**Kick-off: small eight-wavelength filter module for splice trays**

Network operators want to add wavelengths to single fibres that end in trays already installed. They need a compact passive CWDM mux/demux with LC leads. Volume is 3,000 a year at a middle price.

**Optics**
- One common single-mode port and eight channels, 1471 to 1611 nm in 20 nm steps, each passing 6.5 nm either way.
- A further port passes on all other wavelengths, for later expansion.
- Loss of 2 dB at most to any port; up to 300 mW of light.

**Tray**
- The module without its leads gets 60 x 30 x 8 mm.
- Two M2 screws hold it, centred lengthwise and 50.8 mm apart. Seen from above, the left one is 18 mm from the near long side and the right one 7.5 mm.
- Five leads leave at each end, the common one at the left. The tray's clips take 0.9 mm leads, and its guides have a 25 mm radius.
- The adapters are up to 250 mm away.
- Total mass under 25 g, because the trays hang on light hinges.

**Plugs**
- LC to IEC 61754-20, for ports of 4.69 mm, with 5 to 6 N between mated ferrules.
- One finger releases a plug, without tools and with under 10 N.
- Plug bodies must be rated V-0. Tips must stay clean until they are used.

**Handling and surroundings**
- A lead survives a 10 N pull. The top survives a 50 N thumb press.
- Indoor cabinets, -10 to 60 C, sometimes damp. The module is never opened in service.

We assemble fibre-optic components. Optical alignment is skilled bench work and our scarcest labour. The tooling budget covers only a few small tools, so nothing may depend on a large one.

**Design reasoning**

**What the brief fixes**

The hard limits are 8 mm of height, 2 dB of loss and 70 K of temperature swing. Loads are 10 N along a lead and 50 N on the top. At 3,000 modules a year, each plug piece is needed 30,000 times.

**Folding eight filters into the tray**

1. *One shared zigzag of light.* Eight separate tubular filters, each about 5.5 mm across and 35 mm long, would be 44 mm wide side by side. In two layers they would be 11 mm high. Neither fits. Instead, the common beam meets eight filter chips in turn. Each passes its band and reflects the rest, and what the last one reflects goes to the expansion port.

2. *Beam pitch 2.7 mm.* A 1.4 mm collimator with a wedge on each side takes 2.29 mm, which leaves 0.41 mm to the next pair.

3. *Incidence 12.5 degrees.* Each leg is 2.7 / sin 25° = 6.4 mm, and the longest path between sleeves is 6.5 + 8 x 6.4 = 57.6 mm. At 8 degrees that path would be 85 mm, and the beam would spread more. A much steeper angle would separate the two polarisations at the edges of each band.

4. *Two focus settings from the same parts.* The fibre sits 0.11 mm behind the lens for 1471 to 1531 nm, and 0.18 mm for the other six collimators. Paths differ too much for one setting. No glue lies in the beam, because of the 300 mW.

5. *One slanted corner.* Four beams leave at 25 degrees to the common beam. A square wall would bend their fibres through 25 degrees in as little as 8.6 mm, a radius of about 20 mm. A wall face square to these beams lets every fibre run straight.

**Keeping the glass aligned**

6. *Wedges under the collimators.* Each collimator is aimed while it hangs 0.1 mm above a 31 x 19 x 1 mm glass plate. Two glass wedges then slide in until they touch, so only thin glue films shrink. A thick bead of glue would pull the collimator off its aim.

7. *A soft pad under the plate.* Aluminium outgrows the plate by about 16e-6 x 70 x 31 = 0.035 mm. Hard glue would pass this into the glass. A 0.5 mm silicone pad takes 0.017 mm at each end, a shear of 3.5 %. A seat with 0.1 mm of play all round locates the plate.

8. *Fibres fixed to the plate, tubes fixed to the case.* A bead of epoxy grips 2.5 mm of stripped fibre behind each collimator. The 0.9 mm tube is potted in the exit, and the fibre slides in it through a soft seal as the case grows.

**A case that closes around ten fibres**

9. *Separate exits in open notches.* The plate arrives with its fibres attached, so plain holes in the wall would mean threading all ten while lowering it. Three exit blocks slide along the fibres into notches open at the top. Only glue holds them against an outward pull.

10. *Milled aluminium.* Case, lid and exits hold about 4.0 cm³ of metal: 11 g in aluminium, but 31 g in steel, over the whole allowance. Milling needs no large tool.

11. *Height.* The collimators end 4.0 mm above the underside, and the lid starts at 4.9 mm. A 1.5 mm lid and 0.1 mm label bring the total to 6.5 mm. Taken as a 22.5 mm wide strip over a 22.5 mm span, the lid sees (50 x 22.5 / 4) / (22.5 x 1.5² / 6) = 33 MPa and sags about 0.03 mm.

**Ten plugs that fit any LC port**

12. *Frame and latch in one moulding.* The standard fixes the 4.47 mm frame and the catch 8.6 mm from its front. PA6 V0 gives the fire rating and a latch that can flex.

13. *Sprung ferrule.* The bought ferrule has a hexagon flange that keys it in the frame. The spring has 0.4 mm wire, a 2.4 mm mean diameter and 6.5 active coils. Its rate is 70,000 x 0.4⁴ / (8 x 2.4³ x 6.5) = 2.5 N/mm. Fitted 1.7 mm short and pushed 0.5 mm further by its mate, it gives 5.5 N.

14. *Rear body, boot and cap.* The rear body snaps into a closed frame, so no half-shells need aligning. The boot stretches over its barbed tail. The cap grips the ferrule's side and leaves 0.5 mm of air at the tip.

**Making**

- Case: milled from flat bar in two set-ups and nickel plated. Inside corners are rounded, and the seat's corners relieved for the square glass.
- Exits: milled and drilled. All steps face the nose or the back, so two set-ups reach them.
- Lid: laser cut from 1.5 mm 5052 sheet, with a plain outline.
- Label: die cut from 0.1 mm polyester film.
- Housing, rear body, boot, cap: injection moulded in four small tools, the first three with 0.6 degrees of draft on their long cores.
- Spring: coiled from stainless wire with closed ends.
- Bought: filters, lenses, capillaries, glass tube, wedges and plate, flanged ferrules, G.657.A2 fibre proof-tested to 1,380 MPa, 0.9 mm tube, pad, epoxies and sealants.

**Assembly**

1. Glue lens and fibre capillary into each sleeve at its focus setting.
2. Bond the common collimator to the plate. Then, along the beam, set each filter, aim its collimator and slide in the wedges. The expansion port comes last.
3. Lay the fibre anchors.
4. Stick the pad in the case and lower the plate onto it.
5. Pot the empty tubes in the exits, away from the case. Slide the exits along the fibres into their notches, glue them and seal the tube ends.
6. Glue the lid into its rebate and apply the label.
7. Thread boot, rear body and spring on each lead, and glue the fibre into its ferrule and the tube into the flange.
8. Fit housing, spring, rear body and boot; pull each lead with 10 N, polish, test and cap.

**Check against the brief**

- Ports and bands: met in layout, with eight filters and ten leads; band edges to be tested.
- Loss, 2 dB: to be tested; the estimate is 1.4 dB at worst.
- 300 mW: to be tested.
- Room: met, 54.4 x 25.5 x 6.5 mm over ears and exits, within 60 x 30 x 8 mm.
- Screws: met, with 2.2 mm holes at the tray's positions, 50.8 mm apart and offset by 18 - 7.5 = 10.5 mm.
- Leads: met, 0.9 mm and five at each end. They are about 0.3 m long, enough for adapters 250 mm away, and the fibre is rated well below a 25 mm radius.
- Mass: met, about 22 g of the 25 g: metal 11, plugs 7, tubes 2, glass and the rest 2.
- LC fit: frame and catch follow the standard. Ferrule force is 5.5 N nominal and is to be tested, as 0.2 mm of error in travel uses up the whole 5 to 6 N band. If the tolerances add up to more, the spring must be softer and longer.
- Release: to be tested; the estimate is 3.5 N. Strain is an estimated 2.4 % along the arm and 3.8 % in the round at its root, and damp PA6 softens; both strains are still to be held against the grade's yield strain, dry and damp.
- V-0: housing and rear body are of a V-0 grade, but its rating in their walls of under 0.5 mm is to be tested. Boots and caps are unrated; the buyer must say whether they count as plug bodies, and if so they need V-0 grades.
- Clean tips: a cap covers each one; its grip is to be tested.
- 10 N pull: to be tested. The tube's potting sees 10 / (π x 0.9 x 2.3) = 1.5 MPa, and the smallest exit's side glue 10 / 11 = 0.9 MPa. If the fibre took it all, its anchor would see 10 MPa and the glass 815 MPa, above the usual 690 MPa proof stress. Glass is far stiffer than the plastic tube and takes most of the pull, so the fibre is a grade proof-tested to 1,380 MPa, at a higher price. Its stripped and glued ends are weaker, so every finished lead is also pulled with 10 N before its tip is polished.
- 50 N press: the lid is met at 33 MPa, against a yield of about 190 MPa. Its glue, an estimated 7 to 11 MPa, is to be tested.
- Temperature and damp: to be tested. All joints are sealed, but by polymers.
- Price: not costed; parts and labour must be added up before release.
- Labour and tooling: ten collimators and eight filters still need setting by hand, 54,000 settings a year whose hours aren't worked out yet; only small moulds are needed.

One more point is open. The lead ends in the sprung ferrule holder, so a pull above about 5.5 N on a mated lead lifts the ferrule and interrupts the light. We must ask the buyer whether light has to hold at 10 N; if so, the lead needs a strength member tied to the rear body.

design.py (build123d, millimetres) builds the pieces and their assembly, and ends with product, the parts list, where each made piece names the folder of its shop programs. Its other words: bodies: what moves as one, the first standing still; joins: how the copies of a body hold; joints: a tree, each at 0 in the pose drawn; after: joints that move first; holds_by: the pair that keeps a setting, or hand, or load; loose: taken away before the rest moves; stops: copies that meet at the end of a range; springs: their two ends; cables: drawn only; order: each copy with the way it comes from, and how far; show: about six seconds of the product at work; in_place: wound, tied or threaded where it sits; limbs: a latch, tab or flap that bends as part of its piece; yearly: how many are made in a year; spec: the ratings, loads, sizes and flows of such a product; tools: tool points with their payload.

FILE: design.py
"""Compact 8-channel CWDM mux/demux: a zigzag of filters in a sealed case, with ten LC leads."""
from math import asin, cos, radians, sin, tan

from build123d import *


# Case, lid and label
LENGTH, WIDTH, HEIGHT = 44, 25.5, 6.5
LID_T, LABEL_T = 1.5, 0.1
CASE_H = HEIGHT - LABEL_T
WALL, FLOOR, DECK_Z, POCKET_R = 1.5, 1, 2, 1.3  # the bench's seat is sunk into the deck, down to the floor
RIM, LID_GAP = 0.8, 0.15  # the lid lies in a rebate, with glue all round its edge
CORNER_R = 0.3
INCIDENCE = 12.5  # of the beam on each filter
SLANT = 2 * INCIDENCE  # the slanted face is square to the reflected beams
SLANT_RISE = 12
EAR_L, EAR_W, EAR_T, EAR_R = 5.2, 3.8, 1.5, 0.5
EAR_ROOT_R = 0.8
HOLE_D, HOLE_SPAN = 2.2, 50.8  # clearance for the tray's M2 screws
EARS = [(-1, 2.9), (1, -7.6)]  # end, y
GLUE = 0.1  # bond line round the exits

# Fibre exits: each hole lies on its collimator's axis, so that the fibres run straight
PITCH = 2.7
EXIT_W = {1: 2.8, 4: 11, 5: 14.5}  # by the number of leads
NOSE_L, NOSE_H, NOSE_R = 3.3, 3.4, 1
WELL_W, WELL_DEPTH, LEAD_HOLE_D = 1.5, 3.3, 1  # potting well
MOUTH_D, MOUTH_ANGLE, RELIEF_OUT = 2, 60, 0.8  # a bell mouth, filled with a soft cone round the tube
SEAL_T, TUBE_PROUD = 1, 0.2  # the tube stands out of the epoxy, and a soft seal shuts its bore
TUBE_END = SEAL_T - TUBE_PROUD - WALL
TUBE_D, FIBRE_D, CLADDING_D = 0.9, 0.25, 0.125  # G.657.A2 fibre, proof-tested to 1,380 MPa and loose in its tube; its ends in capillary and ferrule are left undrawn

# Optical bench
BED_T = 0.5
SUBSTRATE_L, SUBSTRATE_W, SUBSTRATE_T = 31, 19, 1
SUBSTRATE_AT = (2, 1.2)
SEAT_PLAY, CORNER_HOLE_D, CORNER_HOLE_IN = 0.1, 2.5, 0.85  # the seat's corners are relieved for the square glass
BENCH_Z = FLOOR + BED_T + SUBSTRATE_T
BEAM_H = 0.8
BEAM_Y, BEAM_Z = 8.9, BENCH_Z + BEAM_H  # the common port's beam
EXIT_FOOT, EXIT_TOP = DECK_Z - BEAM_Z, CASE_H - BEAM_Z
EXIT_LEDGE = EXIT_TOP - LID_T - GLUE  # a bond line under the lid, which rests on the case alone
FILTER_W, FILTER_T, FILTER_INDEX = 1.4, 1, 1.52
CHANNELS = range(1471, 1612, 20)
SLEEVE_D, SLEEVE_BORE, SLEEVE_L = 1.4, 1.03, 5.5
ROD_D, LENS_L, LENS_R, LENS_OUT = 1, 2.6, 1.2, 0.6
FACE_SLANT = 8
NEAR_GAP, FAR_GAP = 0.11, 0.18  # from lens to fibre: two working distances, as each filter is bowed by its coating and spreads the beam
CLADDING_BORE, ENTRY_D = 0.126, 0.6
WEDGE_SIDE, WEDGE_L = 0.8, 4
WEDGE_Y = (SLEEVE_D - BEAM_H) / 2 / sin(radians(60)) + WEDGE_SIDE / 2  # its flank touches the sleeve
ANCHOR_GAP, ANCHOR_L, ANCHOR_W, ANCHOR_H = 1, 3, 1.8, 1.3  # behind each collimator, a bead of epoxy ties the fibre to the substrate
ANCHOR_BARE = 2.5  # so much of it grips stripped glass; the rest holds the coating's end
ANCHOR_AT = SLEEVE_L + ANCHOR_GAP
STAND_OFF, COM_STAND_OFF = 2.2, 6.5  # from a filter's face to the collimator's sleeve
RIGHT_X = 3.7  # the first filter

# LC plug, IEC 61754-20, for a port of 4.69; lengths run back from the front of the frame
FRAME, FRAME_R, FRAME_L, FRAME_LEAD = 4.47, 0.4, 14.2, 0.3
NOSE_BORE, NOSE_DEPTH = 3.1, 3.2
CATCH, CATCH_W, CATCH_L, CATCH_LAND = 8.6, 4.3, 1.5, 0.4
CATCH_TOP, CATCH_T = 4.2, 0.7  # the ears' height over the axis, and their thickness
FERRULE_D, FERRULE_L, FERRULE_OUT, FERRULE_TRAVEL = 1.249, 6.4, 1.8, 1.6
LATCH_FRONT, LATCH_BROW, LATCH_ROOT, LATCH_CREASE, LATCH_END = 0.9, 1.5, 2.8, 5, 14
LATCH_W, LATCH_GAP, LATCH_RISE, LATCH_PRESS = 3.2, 0.7, 10, 13.5  # pressed, its tip lies on the frame
LATCH_ROOT_T, LATCH_T = 1.1, 1.05  # the arm tapers to its crease, for an even strain
LEVER_FROM, LEVER_STEP, LEVER_W, LEVER_T, RIDGE = 7, 0.5, 2.4, 1.4, 0.7
GUIDE_D, SHOULDER = 2.2, 3.9  # a cone of 45 degrees ends at the shoulder, and centres the holder
KEY_AF, KEY_D = 2.96, 3.3  # hexagon bore, across flats and over its rounded corners
SOCKET, SOCKET_R, SOCKET_PLAY = 3.45, 0.3, 0.06  # square seat of the rear body
WINDOW_END, WINDOW_L, WINDOW_H = 13.3, 1.3, 1.6
SNAP_PLAY = 0.3  # the rear body goes this far past home, so that its barbs always drop in
DRAFT = 0.6
HOLDER_D, HOLDER_LEAD, COLLAR_AF, COLLAR_D, STEM_D, STEM_BORE = 2, 0.15, 2.85, 3.2, 1.8, 1
SEAT_D = 1.235  # the ferrule's maker presses it in, down to the seat's floor
SEAT_DEPTH = FERRULE_L - FERRULE_OUT - NOSE_DEPTH
SPRING_D, SPRING_WIRE, SPRING_COILS, SPRING_FREE, SPRING_L, SPRING_AT = 2.8, 0.4, 6.5, 7.4, 5.7, 4.7  # 5 to 6 N when mated
CONE_AT = SHOULDER - (KEY_AF - HOLDER_D) / 2 - NOSE_DEPTH  # along the holder
CONE_END, COLLAR_END = CONE_AT + (COLLAR_D - HOLDER_D) / 2, SPRING_AT - NOSE_DEPTH
REAR_AT = SPRING_AT + SPRING_L
SOCKET_AT = REAR_AT - SNAP_PLAY
HOLDER_L = REAR_AT - FERRULE_TRAVEL - NOSE_DEPTH
BOOT_GAP = 0.1  # behind the frame
BOOT_AT = FRAME_L + BOOT_GAP
SPIGOT, SPIGOT_L = SOCKET - SOCKET_PLAY, BOOT_AT - REAR_AT
SPIGOT_LAND, WAIST_W, REAR_BORE = 0.6, 1.7, 1
ARM_T, BARB_H, BARB_L, BARB_W, BARB_LAND = 0.4, 0.3, 0.7, 1.4, 0.15
TAIL_D, TAIL_L, TAIL_BARB_D, TAIL_BARB_L = 2.8, 4.5, 3.1, 1.5
REAR_L = SPIGOT_L + TAIL_L
BOOT_D, BOOT_TIP_D, BOOT_L, BOOT_BARREL, BOOT_CONE, BOOT_BLEND = 4.4, 2.2, 16.2, 5.5, 11.5, 12
BOOT_GRIP, BOOT_BORE = 0.2, 1
CAP_D, CAP_OUT, CAP_FLANGE_D, CAP_FLANGE_T = 3.05, 4.6, 4.4, 0.5
CAP_BORE, CAP_AIR = 1.35, 0.5
CAP_GRIP, RIB_D, RIB_L = 0.2, 0.5, 2  # three ribs grip the ferrule
CAP_DISH_PROFILE = [(0, 1.2), (1.3, 1.2), (1.6, 0)]  # cores out the flange
CAP_PULL = 7

# How the leads lie: COM, then the left bank, then the right. Plugs: x and y of the cap, heading, roll, pitch
PLUG_POSES = [(-11, -71.2, 43.5, 5, 0),
              (-116.6, -89.6, -124.5, -7, 0), (-106.7, -92.3, -110.5, -7, 0), (-97.7, -94.7, -100, -7, 1), (-91.2, -93.3, -97, -11, 2),
              (114.8, -74.9, -66.5, 7, 0), (107.2, -78.7, -75.5, 5, 0), (99.2, -81.1, -83.5, 8, 0), (91.9, -79.3, -90, 0, 0), (85.2, -76.6, -95, -13, 2)]
COM_SWEEP = [(-45, 7, 2.2), (-72, -1, 0.9), *((x, y, TUBE_D / 2) for x, y in ((-97, -14), (-117, -30), (-131, -49), (-135, -83), (-115, -111.5))),
             (-78, -117.5, 1), (-47, -103.5, 2.2)]
# Coils: the centre, and stations of (angle, radius, lean of the row of leads, lift)
LEFT_COIL = (-60.5, -52.5), [(110, 28.5, 55, 0), (155, 27.5, 35, 0), (195, 29.5, 0, 0), (225, 31.5, 10, 0), (265, 31.5, 55, 0), (305, 31, 40, 0),
                             (350, 30, 75, 0), (395, 32, 65, 0.5), (440, 32, 60, 1.8), (495, 27.5, 50, 2)]
RIGHT_COIL = (62.5, -30.5), [(80, 30, 50, 0), (35, 28.5, 50, 0), (-10, 30, 10, 0), (-45, 32.5, 0, 0), (-90, 32.5, 0, 0), (-135, 30, 30, 0),
                             (-180, 29.5, 35, 0), (-225, 33, 30, 0.5), (-275, 31.5, 45, 1.6), (-325, 29, 50, 1.8)]

# The case's outline, anticlockwise from the top of the slanted face
KNEE = Vector(-LENGTH / 2, SLANT_RISE - WIDTH / 2)
OUTLINE = [(KNEE.X, KNEE.Y), (KNEE.X + SLANT_RISE * tan(radians(SLANT)), -WIDTH / 2), (LENGTH / 2, -WIDTH / 2), (LENGTH / 2, WIDTH / 2), (-LENGTH / 2, WIDTH / 2)]

# The zigzag: where the beam meets each filter, with x along the light that passes; the last is the upgrade port
ROW_STEP = PITCH * tan(radians(INCIDENCE))
LEFT_X = RIGHT_X - PITCH / tan(radians(SLANT))
LEFT_HITS = [Pos(LEFT_X + k * ROW_STEP, BEAM_Y - (k + 1) * PITCH, BEAM_Z) * Rot(Z=180 + SLANT) for k in range(4)]
RIGHT_HITS = [Pos(RIGHT_X + k * ROW_STEP, BEAM_Y - k * PITCH, BEAM_Z) for k in range(5)]
FILTERS = [place for right, left in zip(RIGHT_HITS, LEFT_HITS) for place in (right * Rot(Z=INCIDENCE), left * Rot(Z=-INCIDENCE))]
REFRACTED = asin(sin(radians(INCIDENCE)) / FILTER_INDEX)
WALK_OFF = FILTER_T * sin(radians(INCIDENCE) - REFRACTED) / cos(REFRACTED)  # a filter sets the light that passes aside
COLLIMATORS = [RIGHT_HITS[0] * Rot(Z=180) * Pos(COM_STAND_OFF), *(hit * Pos(STAND_OFF, -WALK_OFF) for hit in LEFT_HITS),
               *(hit * Pos(STAND_OFF, WALK_OFF) for hit in RIGHT_HITS[:-1]), RIGHT_HITS[-1]]
FOCUS_GAPS = [FAR_GAP, *2 * [NEAR_GAP, NEAR_GAP, FAR_GAP, FAR_GAP], FAR_GAP]  # the first two channels of each bank are near the common port

# Each exit stands on the wall's outer face at the beam's height, in line with its collimators, with x pointing out
SLANT_FACE = Pos(KNEE.X, KNEE.Y, BEAM_Z) * Rot(Z=180 + SLANT)
LEFT_ALONG = (SLANT_FACE.inverse() * COLLIMATORS[1]).position.Y + 1.5 * PITCH
EXITS = {1: Pos(-LENGTH / 2, BEAM_Y, BEAM_Z) * Rot(Z=180), 4: SLANT_FACE * Pos(Y=LEFT_ALONG), 5: Pos(LENGTH / 2, BEAM_Y + WALK_OFF - 2 * PITCH, BEAM_Z)}


def row(ways):
    """Where the leads lie across an exit."""
    return [(k - (ways - 1) / 2) * PITCH for k in range(ways)]


def plug_place(x, y, heading, roll, pitch):
    """A plug on the floor: z runs back from the front of its frame, and y toward its latch."""
    corner = (FRAME / 2 - FRAME_R) * (cos(radians(roll)) + abs(sin(radians(roll)))) + FRAME_R
    return Pos(x, y, corner - CAP_OUT * sin(radians(pitch))) * Rot(Z=heading - 90) * Rot(X=90 - pitch) * Rot(Z=roll) * Pos(Z=CAP_OUT)


PORTS = [EXITS[1], *(EXITS[4] * Pos(Y=y) for y in row(4)), *(EXITS[5] * Pos(Y=-y) for y in row(5))]
PORT_WAYS = [ways for ways in EXITS for _ in range(ways)]
PLUGS = [plug_place(*pose) for pose in PLUG_POSES]


def plan():
    """The outline of case and label."""
    with BuildSketch() as outline:
        Polygon(*OUTLINE, align=None)
        fillet(outline.vertices(), CORNER_R)
    return outline.sketch


def footprint():
    """The outline with both ears."""
    with BuildSketch() as foot:
        add(plan())
        with Locations(*[(end * LENGTH / 2, y) for end, y in EARS]):
            Rectangle(2 * EAR_L, EAR_W)
        fillet([v for v in foot.vertices() if abs(v.X) > LENGTH / 2 + 1], EAR_R)
        fillet([v for v in foot.vertices() for end, y in EARS if abs(v.X - end * LENGTH / 2) + abs(abs(v.Y - y) - EAR_W / 2) < 0.01], EAR_ROOT_R)
    return foot.sketch


def room(wall):
    """What lies within a wall of this thickness."""
    with BuildSketch() as inside:
        Polygon(*OUTLINE, align=None)
        offset(amount=-wall, kind=Kind.INTERSECTION)
    return inside.sketch


def pocket(wall):
    with BuildSketch() as inside:
        add(room(wall))
        fillet(inside.vertices(), POCKET_R)
    return inside.sketch


def seat(margin=0):
    """The recess that locates the substrate, less a margin."""
    with BuildSketch() as recess:
        with Locations(SUBSTRATE_AT):
            Rectangle(SUBSTRATE_L + 2 * (SEAT_PLAY - margin), SUBSTRATE_W + 2 * (SEAT_PLAY - margin))
    return recess.sketch


def make_case():
    with BuildPart() as case:
        extrude(plan(), CASE_H)
        extrude(footprint(), EAR_T)
        extrude(Pos(Z=DECK_Z) * pocket(WALL), CASE_H, mode=Mode.SUBTRACT)
        extrude(Pos(Z=CASE_H - LID_T) * pocket(RIM), LID_T, mode=Mode.SUBTRACT)
        with BuildSketch(Plane.XY.offset(FLOOR)):
            add(seat())
            with Locations(*seat(CORNER_HOLE_IN).vertices()):
                Circle(CORNER_HOLE_D / 2)
        extrude(amount=DECK_Z - FLOOR, mode=Mode.SUBTRACT)
        for ways, place in EXITS.items():  # notches, open to the top so that the bench goes in with its fibres
            with Locations(place * Pos(Z=EXIT_FOOT)):
                Box(2 * (WALL + POCKET_R), EXIT_W[ways] + 2 * GLUE, CASE_H, align=(Align.CENTER, Align.CENTER, Align.MIN), mode=Mode.SUBTRACT)
        with Locations(*[(end * HOLE_SPAN / 2, y, EAR_T) for end, y in EARS]):
            Hole(HOLE_D / 2)
    return case.part


def make_lid():
    with BuildPart() as lid:
        extrude(pocket(RIM + LID_GAP), LID_T)
    return lid.part


def make_label():
    with BuildPart() as label:
        extrude(plan(), LABEL_T)
    return label.part


def well(ways):
    """The section of an exit's potting well."""
    with BuildSketch() as section:
        if ways > 1:
            SlotCenterToCenter((ways - 1) * PITCH, WELL_W)
        else:
            Circle(WELL_W / 2)
    return Plane.YZ.offset(-WALL) * section.sketch


def holes(ways, x):
    """The places of an exit's leads on a plane across it."""
    return Locations(*[Plane.YZ.offset(x) * Pos(y) for y in row(ways)])


def make_exit(ways):
    """The nose butts against the wall; the tongue fills the notch and carries on the lid's rebate."""
    nose = NOSE_H / 2
    with BuildPart() as block:
        with BuildSketch(Plane.XZ) as side:
            Polygon((-WALL, EXIT_FOOT), (0, EXIT_FOOT), (0, -nose), (NOSE_L, -nose), (NOSE_L, nose), (0, nose),
                    (0, EXIT_TOP), (-RIM, EXIT_TOP), (-RIM, EXIT_LEDGE), (-WALL, EXIT_LEDGE), align=None)
            fillet(side.vertices().group_by(Axis.X)[-1], NOSE_R)
        extrude(amount=EXIT_W[ways] / 2, both=True)
        extrude(well(ways), WELL_DEPTH, mode=Mode.SUBTRACT)
        with holes(ways, NOSE_L):
            CounterSinkHole(LEAD_HOLE_D / 2, MOUTH_D / 2, counter_sink_angle=MOUTH_ANGLE)
    return block.part


def make_potting(ways):
    """Hard epoxy: anchors the tubes, and doesn't touch the fibres."""
    with BuildPart() as potting:
        extrude(Pos(SEAL_T) * well(ways), WELL_DEPTH - SEAL_T)
        with holes(ways, NOSE_L):
            Hole(TUBE_D / 2, NOSE_L + WALL)
    return potting.part


def make_seal(ways):
    """Soft paste over the tubes' ends. As the case grows and shrinks, it lets each fibre slide in its tube."""
    with BuildPart() as seal:
        extrude(well(ways), SEAL_T)
        with holes(ways, SEAL_T - WALL):
            CounterBoreHole(FIBRE_D / 2, TUBE_D / 2, TUBE_PROUD)
    return seal.part


def make_relief():
    """A soft cone round a tube, which keeps it off the metal; x = 0 is the exit's end."""
    depth = (MOUTH_D - TUBE_D) / 2 / tan(radians(MOUTH_ANGLE / 2))
    with BuildPart() as relief:
        with BuildSketch():
            Polygon((-depth, TUBE_D / 2), (RELIEF_OUT, TUBE_D / 2), (RELIEF_OUT, LEAD_HOLE_D / 2), (0, MOUTH_D / 2), align=None)
        revolve(axis=Axis.X)
    return relief.part


def make_slab(thickness):
    """The glass substrate, and the soft sheet under it that sets its height."""
    with BuildPart() as slab:
        Box(SUBSTRATE_L, SUBSTRATE_W, thickness, align=(Align.CENTER, Align.CENTER, Align.MIN))
    return slab.part


def make_filter():
    """The coated face lies at x = 0."""
    with BuildPart() as chip:
        with Locations((0, 0, -BEAM_H)):
            Box(FILTER_T, FILTER_W, FILTER_W, align=(Align.MIN, Align.CENTER, Align.MIN))
    return chip.part


def make_sleeve():
    with BuildPart() as sleeve:
        with BuildSketch(Plane.YZ):
            Circle(SLEEVE_D / 2)
            Circle(SLEEVE_BORE / 2, mode=Mode.SUBTRACT)
        extrude(amount=SLEEVE_L)
    return sleeve.part


def make_lens():
    """Domed in front, slanted behind against back reflection."""
    with BuildPart() as lens:
        with BuildSketch():
            with Locations((LENS_R, 0)):
                Circle(LENS_R)
                Rectangle(LENS_L, ROD_D, align=(Align.MIN, Align.CENTER))
            Rectangle(2 * LENS_L, ROD_D / 2, align=(Align.MIN, Align.MIN), mode=Mode.INTERSECT)
        revolve(axis=Axis.X)
        split(bisect_by=Plane.YZ.offset(LENS_L).rotated((0, FACE_SLANT, 0)), keep=Keep.BOTTOM)
    return lens.part


def make_capillary():
    """Holds the fibre's end at the lens's focus; the fibre enters by the cone."""
    back = SLEEVE_L + LENS_OUT - LENS_L - FAR_GAP
    with BuildPart() as capillary:
        with BuildSketch():
            Polygon((-ROD_D, CLADDING_BORE / 2), (back - ENTRY_D, CLADDING_BORE / 2), (back, ENTRY_D / 2), (back, ROD_D / 2), (-ROD_D, ROD_D / 2), align=None)
        revolve(axis=Axis.X)
        split(bisect_by=Plane.YZ.rotated((0, FACE_SLANT, 0)), keep=Keep.TOP)
    return capillary.part


def make_wedge():
    with BuildPart() as wedge:
        with BuildSketch(Plane.YZ):
            Triangle(a=WEDGE_SIDE, b=WEDGE_SIDE, c=WEDGE_SIDE, align=(Align.CENTER, Align.MIN))
        extrude(amount=WEDGE_L / 2, both=True)
    return wedge.part


def make_anchor():
    """Takes a pull on the lead into the substrate before it reaches the collimator."""
    with BuildPart() as anchor:
        with BuildSketch(Plane.YZ):
            with Locations((0, -BEAM_H)):
                Ellipse(ANCHOR_W / 2, ANCHOR_H)
                Rectangle(ANCHOR_W, ANCHOR_H, align=(Align.CENTER, Align.MAX), mode=Mode.SUBTRACT)
        extrude(amount=ANCHOR_L)
        with holes(1, ANCHOR_L):
            CounterBoreHole(CLADDING_BORE / 2, FIBRE_D / 2, ANCHOR_L - ANCHOR_BARE)
    return anchor.part


def latch_point(back, up):
    """A point in the side view of the latch, so far above its sloping underside."""
    return back, FRAME / 2 + LATCH_GAP + (back - LATCH_ROOT) * tan(radians(LATCH_RISE)) + up


def make_housing():
    """LC plug frame and latch, IEC 61754-20: a closed tube."""
    brow = LATCH_BROW, latch_point(LATCH_ROOT, LATCH_ROOT_T)[1]
    with BuildPart() as housing:
        with BuildSketch():
            RectangleRounded(FRAME, FRAME, FRAME_R)
        extrude(amount=FRAME_L)
        chamfer(housing.edges().group_by(Axis.Z)[0], FRAME_LEAD)
        with BuildSketch(Plane.ZY) as arm:  # the spring arm, whose ramp leads in
            Polygon((LATCH_FRONT, FRAME / 2), brow, latch_point(LATCH_CREASE, LATCH_T), latch_point(LEVER_FROM, LATCH_T), latch_point(CATCH - CATCH_LAND, 0),
                    latch_point(LATCH_ROOT, 0), (LATCH_ROOT, FRAME / 2), align=None)
            with Locations((LATCH_ROOT, (FRAME + LATCH_GAP) / 2)):  # the gap under it ends round
                Circle(LATCH_GAP / 2, mode=Mode.SUBTRACT)
            fillet(arm.vertices().sort_by_distance(brow)[0], LATCH_T / 2)
        extrude(amount=LATCH_W / 2, both=True)
        with BuildSketch(Plane.ZY):  # ears: a ramp in front, and a square catch behind
            Polygon(latch_point(CATCH - CATCH_L, 0), latch_point(CATCH - CATCH_L, CATCH_T / 3), (CATCH - CATCH_LAND, CATCH_TOP),
                    (CATCH, CATCH_TOP), (CATCH, CATCH_TOP - CATCH_T), align=None)
        extrude(amount=CATCH_W / 2, both=True)
        with BuildSketch(Plane.ZY):  # thumb lever with its step and ridge
            Polygon(latch_point(LEVER_FROM, 0), latch_point(LEVER_FROM, LATCH_T), latch_point(LEVER_FROM + LEVER_STEP, LEVER_T), latch_point(LATCH_END - 2 * RIDGE, LEVER_T),
                    latch_point(LATCH_END - RIDGE, LEVER_T + RIDGE / 2), latch_point(LATCH_END, LEVER_T + RIDGE / 2), latch_point(LATCH_END, 0), align=None)
        extrude(amount=LEVER_W / 2, both=True)
        add([nose_bore(), spring_bore()], mode=Mode.SUBTRACT)
        with Locations((0, 0, WINDOW_END - WINDOW_L / 2)):
            Box(FRAME, WINDOW_H, WINDOW_L, mode=Mode.SUBTRACT)
    return housing.part


def turned(*profile):
    """A solid of revolution about z from (diameter, z) corners."""
    with BuildPart(mode=Mode.PRIVATE) as solid:
        with BuildSketch(Plane.XZ):
            Polygon(*[(d / 2, z) for d, z in profile], align=None)
        revolve(axis=Axis.Z)
    return solid.part


def taper(length):
    """What draft adds to a diameter over this length."""
    return 2 * length * tan(radians(DRAFT))


def nose_bore():
    return turned((0, 0), (NOSE_BORE + taper(NOSE_DEPTH), 0), (NOSE_BORE, NOSE_DEPTH), (0, NOSE_DEPTH))

def spring_bore():
    """From the front: the holder's guide and centring cone, the hexagon that keys it, and the rear body's socket."""
    length = SOCKET_AT - SHOULDER
    with BuildPart(mode=Mode.PRIVATE) as bore:
        with BuildSketch(Plane.XY.offset(SHOULDER)):
            RegularPolygon(KEY_AF / 2, 6, major_radius=False)
        extrude(amount=length, taper=-DRAFT)
        add(turned((0, SHOULDER), (KEY_D, SHOULDER), (KEY_D + taper(length), SOCKET_AT), (0, SOCKET_AT)), mode=Mode.INTERSECT)
        add(turned((0, NOSE_DEPTH), (GUIDE_D, NOSE_DEPTH), (GUIDE_D, SHOULDER - (KEY_AF - GUIDE_D) / 2), (KEY_AF, SHOULDER), (0, SHOULDER)))
        with BuildSketch(Plane.XY.offset(SOCKET_AT)):
            RectangleRounded(SOCKET, SOCKET, SOCKET_R)
        extrude(amount=FRAME_L - SOCKET_AT, taper=-DRAFT)
    return bore.part


def rear_bore():
    return turned((0, 0), (REAR_BORE + taper(REAR_L), 0), (REAR_BORE, REAR_L), (0, REAR_L))


def make_rear_body():
    """Seats the spring and carries the boot. Two square lands fit the socket; between them two arms snap into the windows."""
    side, catch, ring = SPIGOT / 2, WINDOW_END - REAR_AT, REAR_L - TAIL_BARB_L
    with BuildPart() as rear:
        with BuildSketch():
            RectangleRounded(SPIGOT, SPIGOT, SOCKET_R)
        extrude(amount=SPIGOT_L, taper=-DRAFT)
        with GridLocations(WAIST_W + SPIGOT, 0, 2, 1), Locations((0, 0, SPIGOT_L / 2)):
            Box(SPIGOT, FRAME, SPIGOT_L - 2 * SPIGOT_LAND, mode=Mode.SUBTRACT)
        with BuildSketch(Plane.XZ):
            Polygon((side - ARM_T, SPIGOT_LAND), (side, SPIGOT_LAND), (side, catch - BARB_L), (side + BARB_H, catch - BARB_LAND),
                    (side + BARB_H, catch), (side - ARM_T, catch), align=None)
            mirror(about=Plane.YZ)
        extrude(amount=BARB_W / 2, both=True)
        add(turned((0, SPIGOT_L), (TAIL_D, SPIGOT_L), (TAIL_D, ring), (TAIL_BARB_D, ring), (TAIL_D - BOOT_GRIP, REAR_L), (0, REAR_L)))
        add(rear_bore(), mode=Mode.SUBTRACT)
    return rear.part


def make_holder():
    """Carries the ferrule; its cone stops it in front and its stem behind, and its hexagon keeps it from turning."""
    with BuildPart() as holder:
        with BuildSketch():
            RegularPolygon(COLLAR_AF / 2, 6, major_radius=False)
        extrude(amount=HOLDER_L)
        add(turned((SEAT_D, 0), (HOLDER_D - 2 * HOLDER_LEAD, 0), (HOLDER_D, HOLDER_LEAD), (HOLDER_D, CONE_AT), (COLLAR_D, CONE_END), (COLLAR_D, COLLAR_END),
                   (STEM_D, COLLAR_END), (STEM_D, HOLDER_L), (STEM_BORE, HOLDER_L), (STEM_BORE, SEAT_DEPTH), (SEAT_D, SEAT_DEPTH)), mode=Mode.INTERSECT)
    return holder.part


def make_ferrule():
    """LC ferrule, IEC 61754-20."""
    with BuildPart() as ferrule:
        Cylinder(FERRULE_D / 2, FERRULE_L, align=(Align.CENTER, Align.CENTER, Align.MIN))
        chamfer(ferrule.edges().group_by(Axis.Z)[0], 0.2)
        Cylinder(CLADDING_BORE / 2, 2 * FERRULE_L, mode=Mode.SUBTRACT)
    return ferrule.part


def make_spring():
    with BuildPart() as spring:
        with BuildSketch():
            Circle(SPRING_D / 2)
            Circle(SPRING_D / 2 - SPRING_WIRE, mode=Mode.SUBTRACT)
        extrude(amount=SPRING_L)
    return spring.part


BOOT_BORES = [(TAIL_D - BOOT_GRIP, 0), (TAIL_D - BOOT_GRIP - taper(BOOT_BARREL), BOOT_BARREL), (BOOT_BORE + taper(BOOT_L - BOOT_CONE), BOOT_CONE), (BOOT_BORE, BOOT_L)]


def make_boot():
    with BuildPart() as boot:
        with BuildSketch(Plane.XZ) as wall:
            waist, shoulder = (BOOT_TIP_D / 2 + taper(BOOT_L - BOOT_CONE), BOOT_CONE), ((BOOT_D - taper(BOOT_BARREL)) / 2, BOOT_BARREL)
            Polygon(*[(d / 2, z) for d, z in BOOT_BORES], (BOOT_TIP_D / 2, BOOT_L), waist, shoulder, (BOOT_D / 2, 0), align=None)
            fillet([wall.vertices().sort_by_distance(corner)[0] for corner in (waist, shoulder)], BOOT_BLEND)
        revolve(axis=Axis.Z)
    return boot.part


def make_cap():
    """Grips the ferrule and leaves air in front of its tip."""
    length, bottom, flare = CAP_OUT + NOSE_DEPTH, CAP_OUT - FERRULE_OUT - CAP_AIR, (CAP_FLANGE_D - CAP_D) / 2
    with BuildPart() as cap:
        add(turned(*CAP_DISH_PROFILE, (CAP_FLANGE_D, 0), (CAP_FLANGE_D, CAP_FLANGE_T), (CAP_D, CAP_FLANGE_T + flare),
                   (CAP_D - taper(length - CAP_FLANGE_T - flare), length), (CAP_BORE, length), (CAP_BORE, bottom), (0, bottom)))
        with BuildSketch(Plane.XY.offset(bottom)):
            with PolarLocations((FERRULE_D - CAP_GRIP + RIB_D) / 2, 3):
                Circle(RIB_D / 2)
        extrude(amount=RIB_L)
    return cap.part


if __name__ == "__main__":
    chip, sleeve, lens, capillary, wedge = make_filter(), make_sleeve(), make_lens(), make_capillary(), make_wedge()
    housing, ferrule, holder, spring = make_housing(), make_ferrule(), make_holder(), make_spring()
    rear_body, boot, cap, relief, anchor = make_rear_body(), make_boot(), make_cap(), make_relief(), make_anchor()
    assembly = Compound(children=[
        Location() * make_case(),  # Case-1
        Pos(Z=CASE_H - LID_T) * make_lid(),  # Lid-1
        Pos(Z=CASE_H) * make_label(),  # Label-1
        EXITS[1] * make_exit(1),  # Exit 1-way-1
        EXITS[4] * make_exit(4),  # Exit 4-way-1
        EXITS[5] * make_exit(5),  # Exit 5-way-1
        EXITS[1] * make_potting(1),  # Potting 1-way-1
        EXITS[4] * make_potting(4),  # Potting 4-way-1
        EXITS[5] * make_potting(5),  # Potting 5-way-1
        EXITS[1] * make_seal(1),  # Fibre seal 1-way-1
        EXITS[4] * make_seal(4),  # Fibre seal 4-way-1
        EXITS[5] * make_seal(5),  # Fibre seal 5-way-1
        *[place * Pos(NOSE_L) * relief for place in PORTS],  # Lead relief
        Pos(*SUBSTRATE_AT, FLOOR) * make_slab(BED_T),  # Adhesive bed-1
        Pos(*SUBSTRATE_AT, FLOOR + BED_T) * make_slab(SUBSTRATE_T),  # Substrate-1
        FILTERS[0] * chip,  # Filter 1471-1
        FILTERS[1] * chip,  # Filter 1491-1
        FILTERS[2] * chip,  # Filter 1511-1
        FILTERS[3] * chip,  # Filter 1531-1
        FILTERS[4] * chip,  # Filter 1551-1
        FILTERS[5] * chip,  # Filter 1571-1
        FILTERS[6] * chip,  # Filter 1591-1
        FILTERS[7] * chip,  # Filter 1611-1
        *[place * sleeve for place in COLLIMATORS],  # Collimator sleeve
        *[place * Pos(-LENS_OUT) * lens for place in COLLIMATORS],  # Lens
        *[place * Pos(LENS_L - LENS_OUT + gap) * capillary for place, gap in zip(COLLIMATORS, FOCUS_GAPS)],  # Capillary
        *[place * Pos(SLEEVE_L / 2, side * WEDGE_Y, -BEAM_H) * wedge for place in COLLIMATORS for side in (-1, 1)],  # Wedge
        *[place * Pos(ANCHOR_AT) * anchor for place in COLLIMATORS],  # Fibre anchor
        *[place * housing for place in PLUGS],  # Plug housing
        *[place * Pos(Z=-FERRULE_OUT) * ferrule for place in PLUGS],  # Ferrule
        *[place * Pos(Z=NOSE_DEPTH) * holder for place in PLUGS],  # Ferrule holder
        *[place * Pos(Z=SPRING_AT) * spring for place in PLUGS],  # Spring
        *[place * Pos(Z=REAR_AT) * rear_body for place in PLUGS],  # Rear body
        *[place * Pos(Z=BOOT_AT) * boot for place in PLUGS],  # Boot
        *[place * Pos(Z=-CAP_OUT) * cap for place in PLUGS],  # Dust cap
    ])


def at(place, x=0, y=0, z=0):
    return (place * Pos(x, y, z)).position


def way(place, x=0, y=0, z=0):
    return at(place, x, y, z) - place.position


def coil(centre, stations, k, ways):
    """Points of lead k of a bank, counted from the outside of its coil."""
    gap = TUBE_D + 0.05
    for angle, radius, lean, lift in stations:
        r = radius + ((ways - 1) / 2 - k) * gap * cos(radians(lean))
        yield Vector(*centre, TUBE_D / 2 + lift + k * gap * sin(radians(lean))) + Vector(r, 0).rotate(Axis.Z, angle)


def lead(n, port, route):
    """The tube from an exit's potting to the ferrule holder of plug n."""
    plug, out = PLUGS[n - 1], way(port, x=1)
    forward = way(plug, z=-1)
    path = Spline(at(port, NOSE_L + RELIEF_OUT), *route, at(plug, z=BOOT_AT + BOOT_L), tangents=(out, forward), tangent_scalars=(1, 1))
    return {"d": TUBE_D, "finish": "white plastic", "through": [
        ["frame", at(port, TUBE_END), out], *(["frame", path @ (k / 24), path % (k / 24)] for k in range(25)),
        [f"ferrule {n}", at(plug, z=NOSE_DEPTH + SEAT_DEPTH), forward]]}


def fibre(collimator, port):
    """Bare from the capillary into its anchor, then coated and straight into its tube."""
    out, coat = way(collimator, x=1), at(collimator, ANCHOR_AT + ANCHOR_BARE)
    for d, ends in ((CLADDING_D, (at(collimator, SLEEVE_L - ENTRY_D), coat)), (FIBRE_D, (coat, at(port, TUBE_END)))):
        yield {"d": d, "finish": "clear", "through": [["frame", end, out] for end in ends]}


ROUTES = [COM_SWEEP, *(list(coil(*LEFT_COIL, k, 4)) for k in range(4)), *(list(coil(*RIGHT_COIL, k, 5)) for k in range(5))]
TEN = range(1, len(PLUGS) + 1)
ALONG_BEAM = [(1, None), *zip((6, 2, 7, 3, 8, 4, 9, 5), CHANNELS), (10, None)]  # collimator, filter
UP = [0, 0, 1]


def collimator_steps(n):
    back = way(COLLIMATORS[n - 1], x=1)
    return {"group": f"collimator {n}", "steps": [
        {"put": [f"Collimator sleeve-{n}"]}, {"put": [f"Lens-{n}"], "from": -back, "travel": 4}, {"put": [f"Capillary-{n}"], "from": back, "travel": 6}]}


def aiming_steps(n, nm):
    """A port's filter, if it has one; then its collimator is aimed, and two wedges are slid in beside it."""
    if nm:
        yield {"put": [f"Filter {nm}-1"], "from": UP, "travel": 4}
    yield {"put": [f"@collimator {n}"], "from": UP, "travel": 4}
    yield {"put": [f"Wedge-{2 * n - 1}", f"Wedge-{2 * n}"], "from": way(COLLIMATORS[n - 1], x=1), "travel": 20}


def exit_steps(ways):
    """An exit is potted on its empty tubes while it stands nose down, well up; then it is slid along the fibres into its notch."""
    yield {"group": f"exit {ways}", "steps": [
        {"put": [f"Exit {ways}-way-1"]}, {"put": [f"Lead relief-{n}" for n in TEN if PORT_WAYS[n - 1] == ways], "in_place": "poured"},
        {"put": [f"Potting {ways}-way-1"], "in_place": "poured"}]}
    yield {"put": [f"@exit {ways}"], "from": way(EXITS[ways], x=1), "travel": 10}


def plug_steps(n):
    back = way(PLUGS[n - 1], z=1)
    return {"group": f"plug {n}", "steps": [
        {"put": [f"Ferrule holder-{n}"]}, {"put": [f"Ferrule-{n}"], "from": -back, "travel": 4}, {"put": [f"Plug housing-{n}"], "from": -back, "travel": 18},
        {"put": [f"Spring-{n}"], "from": back, "travel": 12}, {"put": [f"Rear body-{n}"], "from": back, "travel": 6},
        {"put": [f"Boot-{n}"], "from": back, "travel": 7}, {"put": [f"Dust cap-{n}"], "from": -back, "travel": CAP_PULL}]}


METAL = {"material": "aluminium 6061-T6", "finish": "nickel"}
GLASS = {"material": "glass", "finish": "clear"}
SEALANT = {"material": "silicone", "finish": "light grey rubber"}
EPOXY = {"material": "resin", "finish": "light grey plastic"}
BLUE = {"material": "PA6 V0", "finish": "#3567c4 plastic"}
FLANGED_FERRULE = {"bought": "LC zirconia ferrule 1.249 x 6.4, single-mode, pressed into its hexagon flange"}

product = {
    "name": "Compact 8-channel CWDM mux/demux with LC leads",
    "yearly": 3000,
    "pieces": {
        "Case": {"folder": "case", **METAL},
        "Lid": {"folder": "lid", "material": "aluminium 5052-H32", "finish": "nickel"},
        "Label": {"folder": "label", "material": "PET", "finish": "#c3cad8 plastic"},
        **{f"Exit {ways}-way": {"folder": f"exit_{ways}", **METAL} for ways in EXITS},
        **{f"Potting {ways}-way": {"bought": "potting epoxy", **EPOXY} for ways in EXITS},
        **{f"Fibre seal {ways}-way": {"bought": "soft non-slump butyl sealant", "material": "rubber", "finish": "light grey rubber"} for ways in EXITS},
        "Lead relief": {"bought": "RTV silicone sealant", **SEALANT},
        "Adhesive bed": {"bought": "double-sided silicone adhesive pad 31 x 19 x 0.5, low-outgassing", **SEALANT},
        "Substrate": {"bought": "lapped glass plate 31 x 19 x 1", **GLASS},
        **{f"Filter {nm}": {"bought": f"thin-film CWDM bandpass filter {nm} nm, {INCIDENCE} deg, 1.4 x 1.4 x 1", **GLASS} for nm in CHANNELS},
        "Collimator sleeve": {"bought": f"glass tube {SLEEVE_D} x {SLEEVE_BORE} x {SLEEVE_L}", **GLASS},
        "Lens": {"bought": "C-lens 1.0 x 2.6, R1.2, 8 deg, AR coated", **GLASS},
        "Capillary": {"bought": "glass fibre capillary 1.0, 8 deg, AR coated", **GLASS},
        "Wedge": {"bought": f"glass wedge {WEDGE_SIDE} x {WEDGE_L}", **GLASS},
        "Fibre anchor": {"bought": "silica-filled potting epoxy, non-slump", **EPOXY},
        "Plug housing": {"folder": "plug_housing", **BLUE},
        "Ferrule": {**FLANGED_FERRULE, "material": "ceramic", "finish": "white ceramic", "grams": 0.05},
        "Ferrule holder": {**FLANGED_FERRULE, "material": "brass C360", "finish": "nickel"},
        "Spring": {"folder": "spring", "material": "stainless steel 304", "finish": "stainless steel"},
        "Rear body": {"folder": "rear_body", **BLUE},
        "Boot": {"folder": "boot", "material": "TPE", "finish": "#ebeae2 plastic"},
        "Dust cap": {"folder": "dust_cap", "material": "LDPE", "finish": "#ebeae2 plastic"},
    },
    "bodies": {"frame": ["Case-1"], **{f"ferrule {n}": [f"Ferrule-{n}", f"Ferrule holder-{n}"] for n in TEN}, **{f"cap {n}": [f"Dust cap-{n}"] for n in TEN}},
    "joins": [
        ["Lid-1", "Case-1", "glue"], ["Label-1", "Lid-1", "glue"], ["Adhesive bed-1", "Case-1", "glue"], ["Substrate-1", "Adhesive bed-1", "glue"],
        *([f"Exit {ways}-way-1", other, "glue"] for ways in EXITS for other in ("Case-1", "Lid-1", f"Potting {ways}-way-1", f"Fibre seal {ways}-way-1")),
        *([f"Fibre seal {ways}-way-1", f"Potting {ways}-way-1", "glue"] for ways in EXITS),
        *([f"Lead relief-{n}", f"Exit {ways}-way-1", "glue"] for n, ways in zip(TEN, PORT_WAYS)),
        *([f"Filter {nm}-1", "Substrate-1", "glue"] for nm in CHANNELS),
        *([f"{rod}-{n}", f"Collimator sleeve-{n}", "glue"] for n in TEN for rod in ("Lens", "Capillary")),
        *([f"Wedge-{2 * n - k}", other, "glue"] for n in TEN for k in (0, 1) for other in ("Substrate-1", f"Collimator sleeve-{n}")),
        *([f"Fibre anchor-{n}", "Substrate-1", "glue"] for n in TEN),
        # The boot is stretched over a barb
        *([f"{a}-{n}", f"{b}-{n}", how] for n in TEN for a, b, how in
          (("Ferrule", "Ferrule holder", "press"), ("Rear body", "Plug housing", "snap"), ("Boot", "Rear body", "press"))),
    ],
    "joints": [
        *({"name": f"cap {n}", "type": "slide", "on": "frame", "moves": f"cap {n}", "at": at(plug), "axis": way(plug, z=-1), "range": [0, CAP_PULL],
           "loose": True, "holds_by": [f"Dust cap-{n}", f"Ferrule-{n}"]} for n, plug in zip(TEN, PLUGS)),
        *({"name": f"ferrule {n}", "type": "slide", "on": "frame", "moves": f"ferrule {n}", "at": at(plug, z=SHOULDER), "axis": way(plug, z=1),
           "range": [0, FERRULE_TRAVEL], "after": {f"cap {n}": CAP_PULL}} for n, plug in zip(TEN, PLUGS)),
    ],
    "stops": [{"joint": f"{joint} {n}", "at": end, "between": [moving, f"{stop}-{n}"]} for n in TEN for joint, end, moving, stop in
              (("ferrule", 0, f"Ferrule holder-{n}", "Plug housing"), ("ferrule", FERRULE_TRAVEL, f"Ferrule holder-{n}", "Rear body"),
               ("latch", LATCH_PRESS, f"latch {n}", "Plug housing"))],
    "limbs": [{"name": f"latch {n}", "of": f"Plug housing-{n}", "box": [[-FRAME, FRAME / 2 + LATCH_GAP / 2, LATCH_ROOT], [FRAME, 2 * FRAME, LATCH_END + 1]],
               "at": at(plug, 0, latch_point(LATCH_ROOT, LATCH_ROOT_T / 2)[1], LATCH_ROOT), "axis": way(plug, x=1), "range": [0, LATCH_PRESS]} for n, plug in zip(TEN, PLUGS)],
    "springs": [{"copy": f"Spring-{n}", "from": [f"ferrule {n}", at(plug, z=SPRING_AT)], "to": ["frame", at(plug, z=REAR_AT)]} for n, plug in zip(TEN, PLUGS)],
    "cables": [*map(lead, TEN, PORTS, ROUTES), *(run for ends in zip(COLLIMATORS, PORTS) for run in fibre(*ends))],
    # Boots, rear bodies and springs are threaded on their leads first; each lead is pulled with 10 N, then its tip polished, before capping
    "order": [
        *map(collimator_steps, TEN),
        {"group": "bench", "steps": [{"put": ["Substrate-1"]}, *(step for n, nm in ALONG_BEAM for step in aiming_steps(n, nm)),
                                     {"put": [f"Fibre anchor-{n}" for n in TEN], "in_place": "poured"}]},
        {"put": ["Case-1"]}, {"put": ["Adhesive bed-1"], "from": UP, "travel": 10}, {"put": ["@bench"], "from": UP, "travel": 10},
        *(step for ways in EXITS for step in exit_steps(ways)), {"put": [f"Fibre seal {ways}-way-1" for ways in EXITS], "in_place": "poured"},
        {"put": ["Lid-1"], "from": UP, "travel": 10}, {"put": ["Label-1"], "from": UP, "travel": 10},
        *(step for n in TEN for step in (plug_steps(n), {"put": [f"@plug {n}"], "from": UP, "travel": 15})),
    ],
    "show": [{"move": {f"{joint} {n}": value for n in TEN}, "seconds": 1} for joint, value in
             (("cap", CAP_PULL), ("latch", LATCH_PRESS), ("ferrule", FERRULE_TRAVEL), ("latch", 0), ("ferrule", 0), ("cap", 0))],
    "spec": {"mates": [["Plug housing-9", "LC plug"]], "watts": 0, "grams": 20,  # all ten plugs are alike
             "loads": [*({"on": f"Exit {ways}-way-1", "newtons": 10, "way": way(place, x=1)} for ways, place in EXITS.items()),  # a pull on a lead's tube
                       {"on": "Fibre anchor-1", "newtons": 10, "way": way(EXITS[1], x=1)},  # the same pull on its fibre; all ten are alike
                       {"on": "Lid-1", "newtons": 50, "way": [0, 0, -1], "at": [0, 0, CASE_H]}],  # a thumb on the lid
             # The swap is that of one lead at its adapter; the module itself is held by the tray's two M2 screws
             "swap": {"pull": way(PLUGS[0], z=1), "grip": "Plug housing-1", "release": "latch 1", "tools": False}},
}
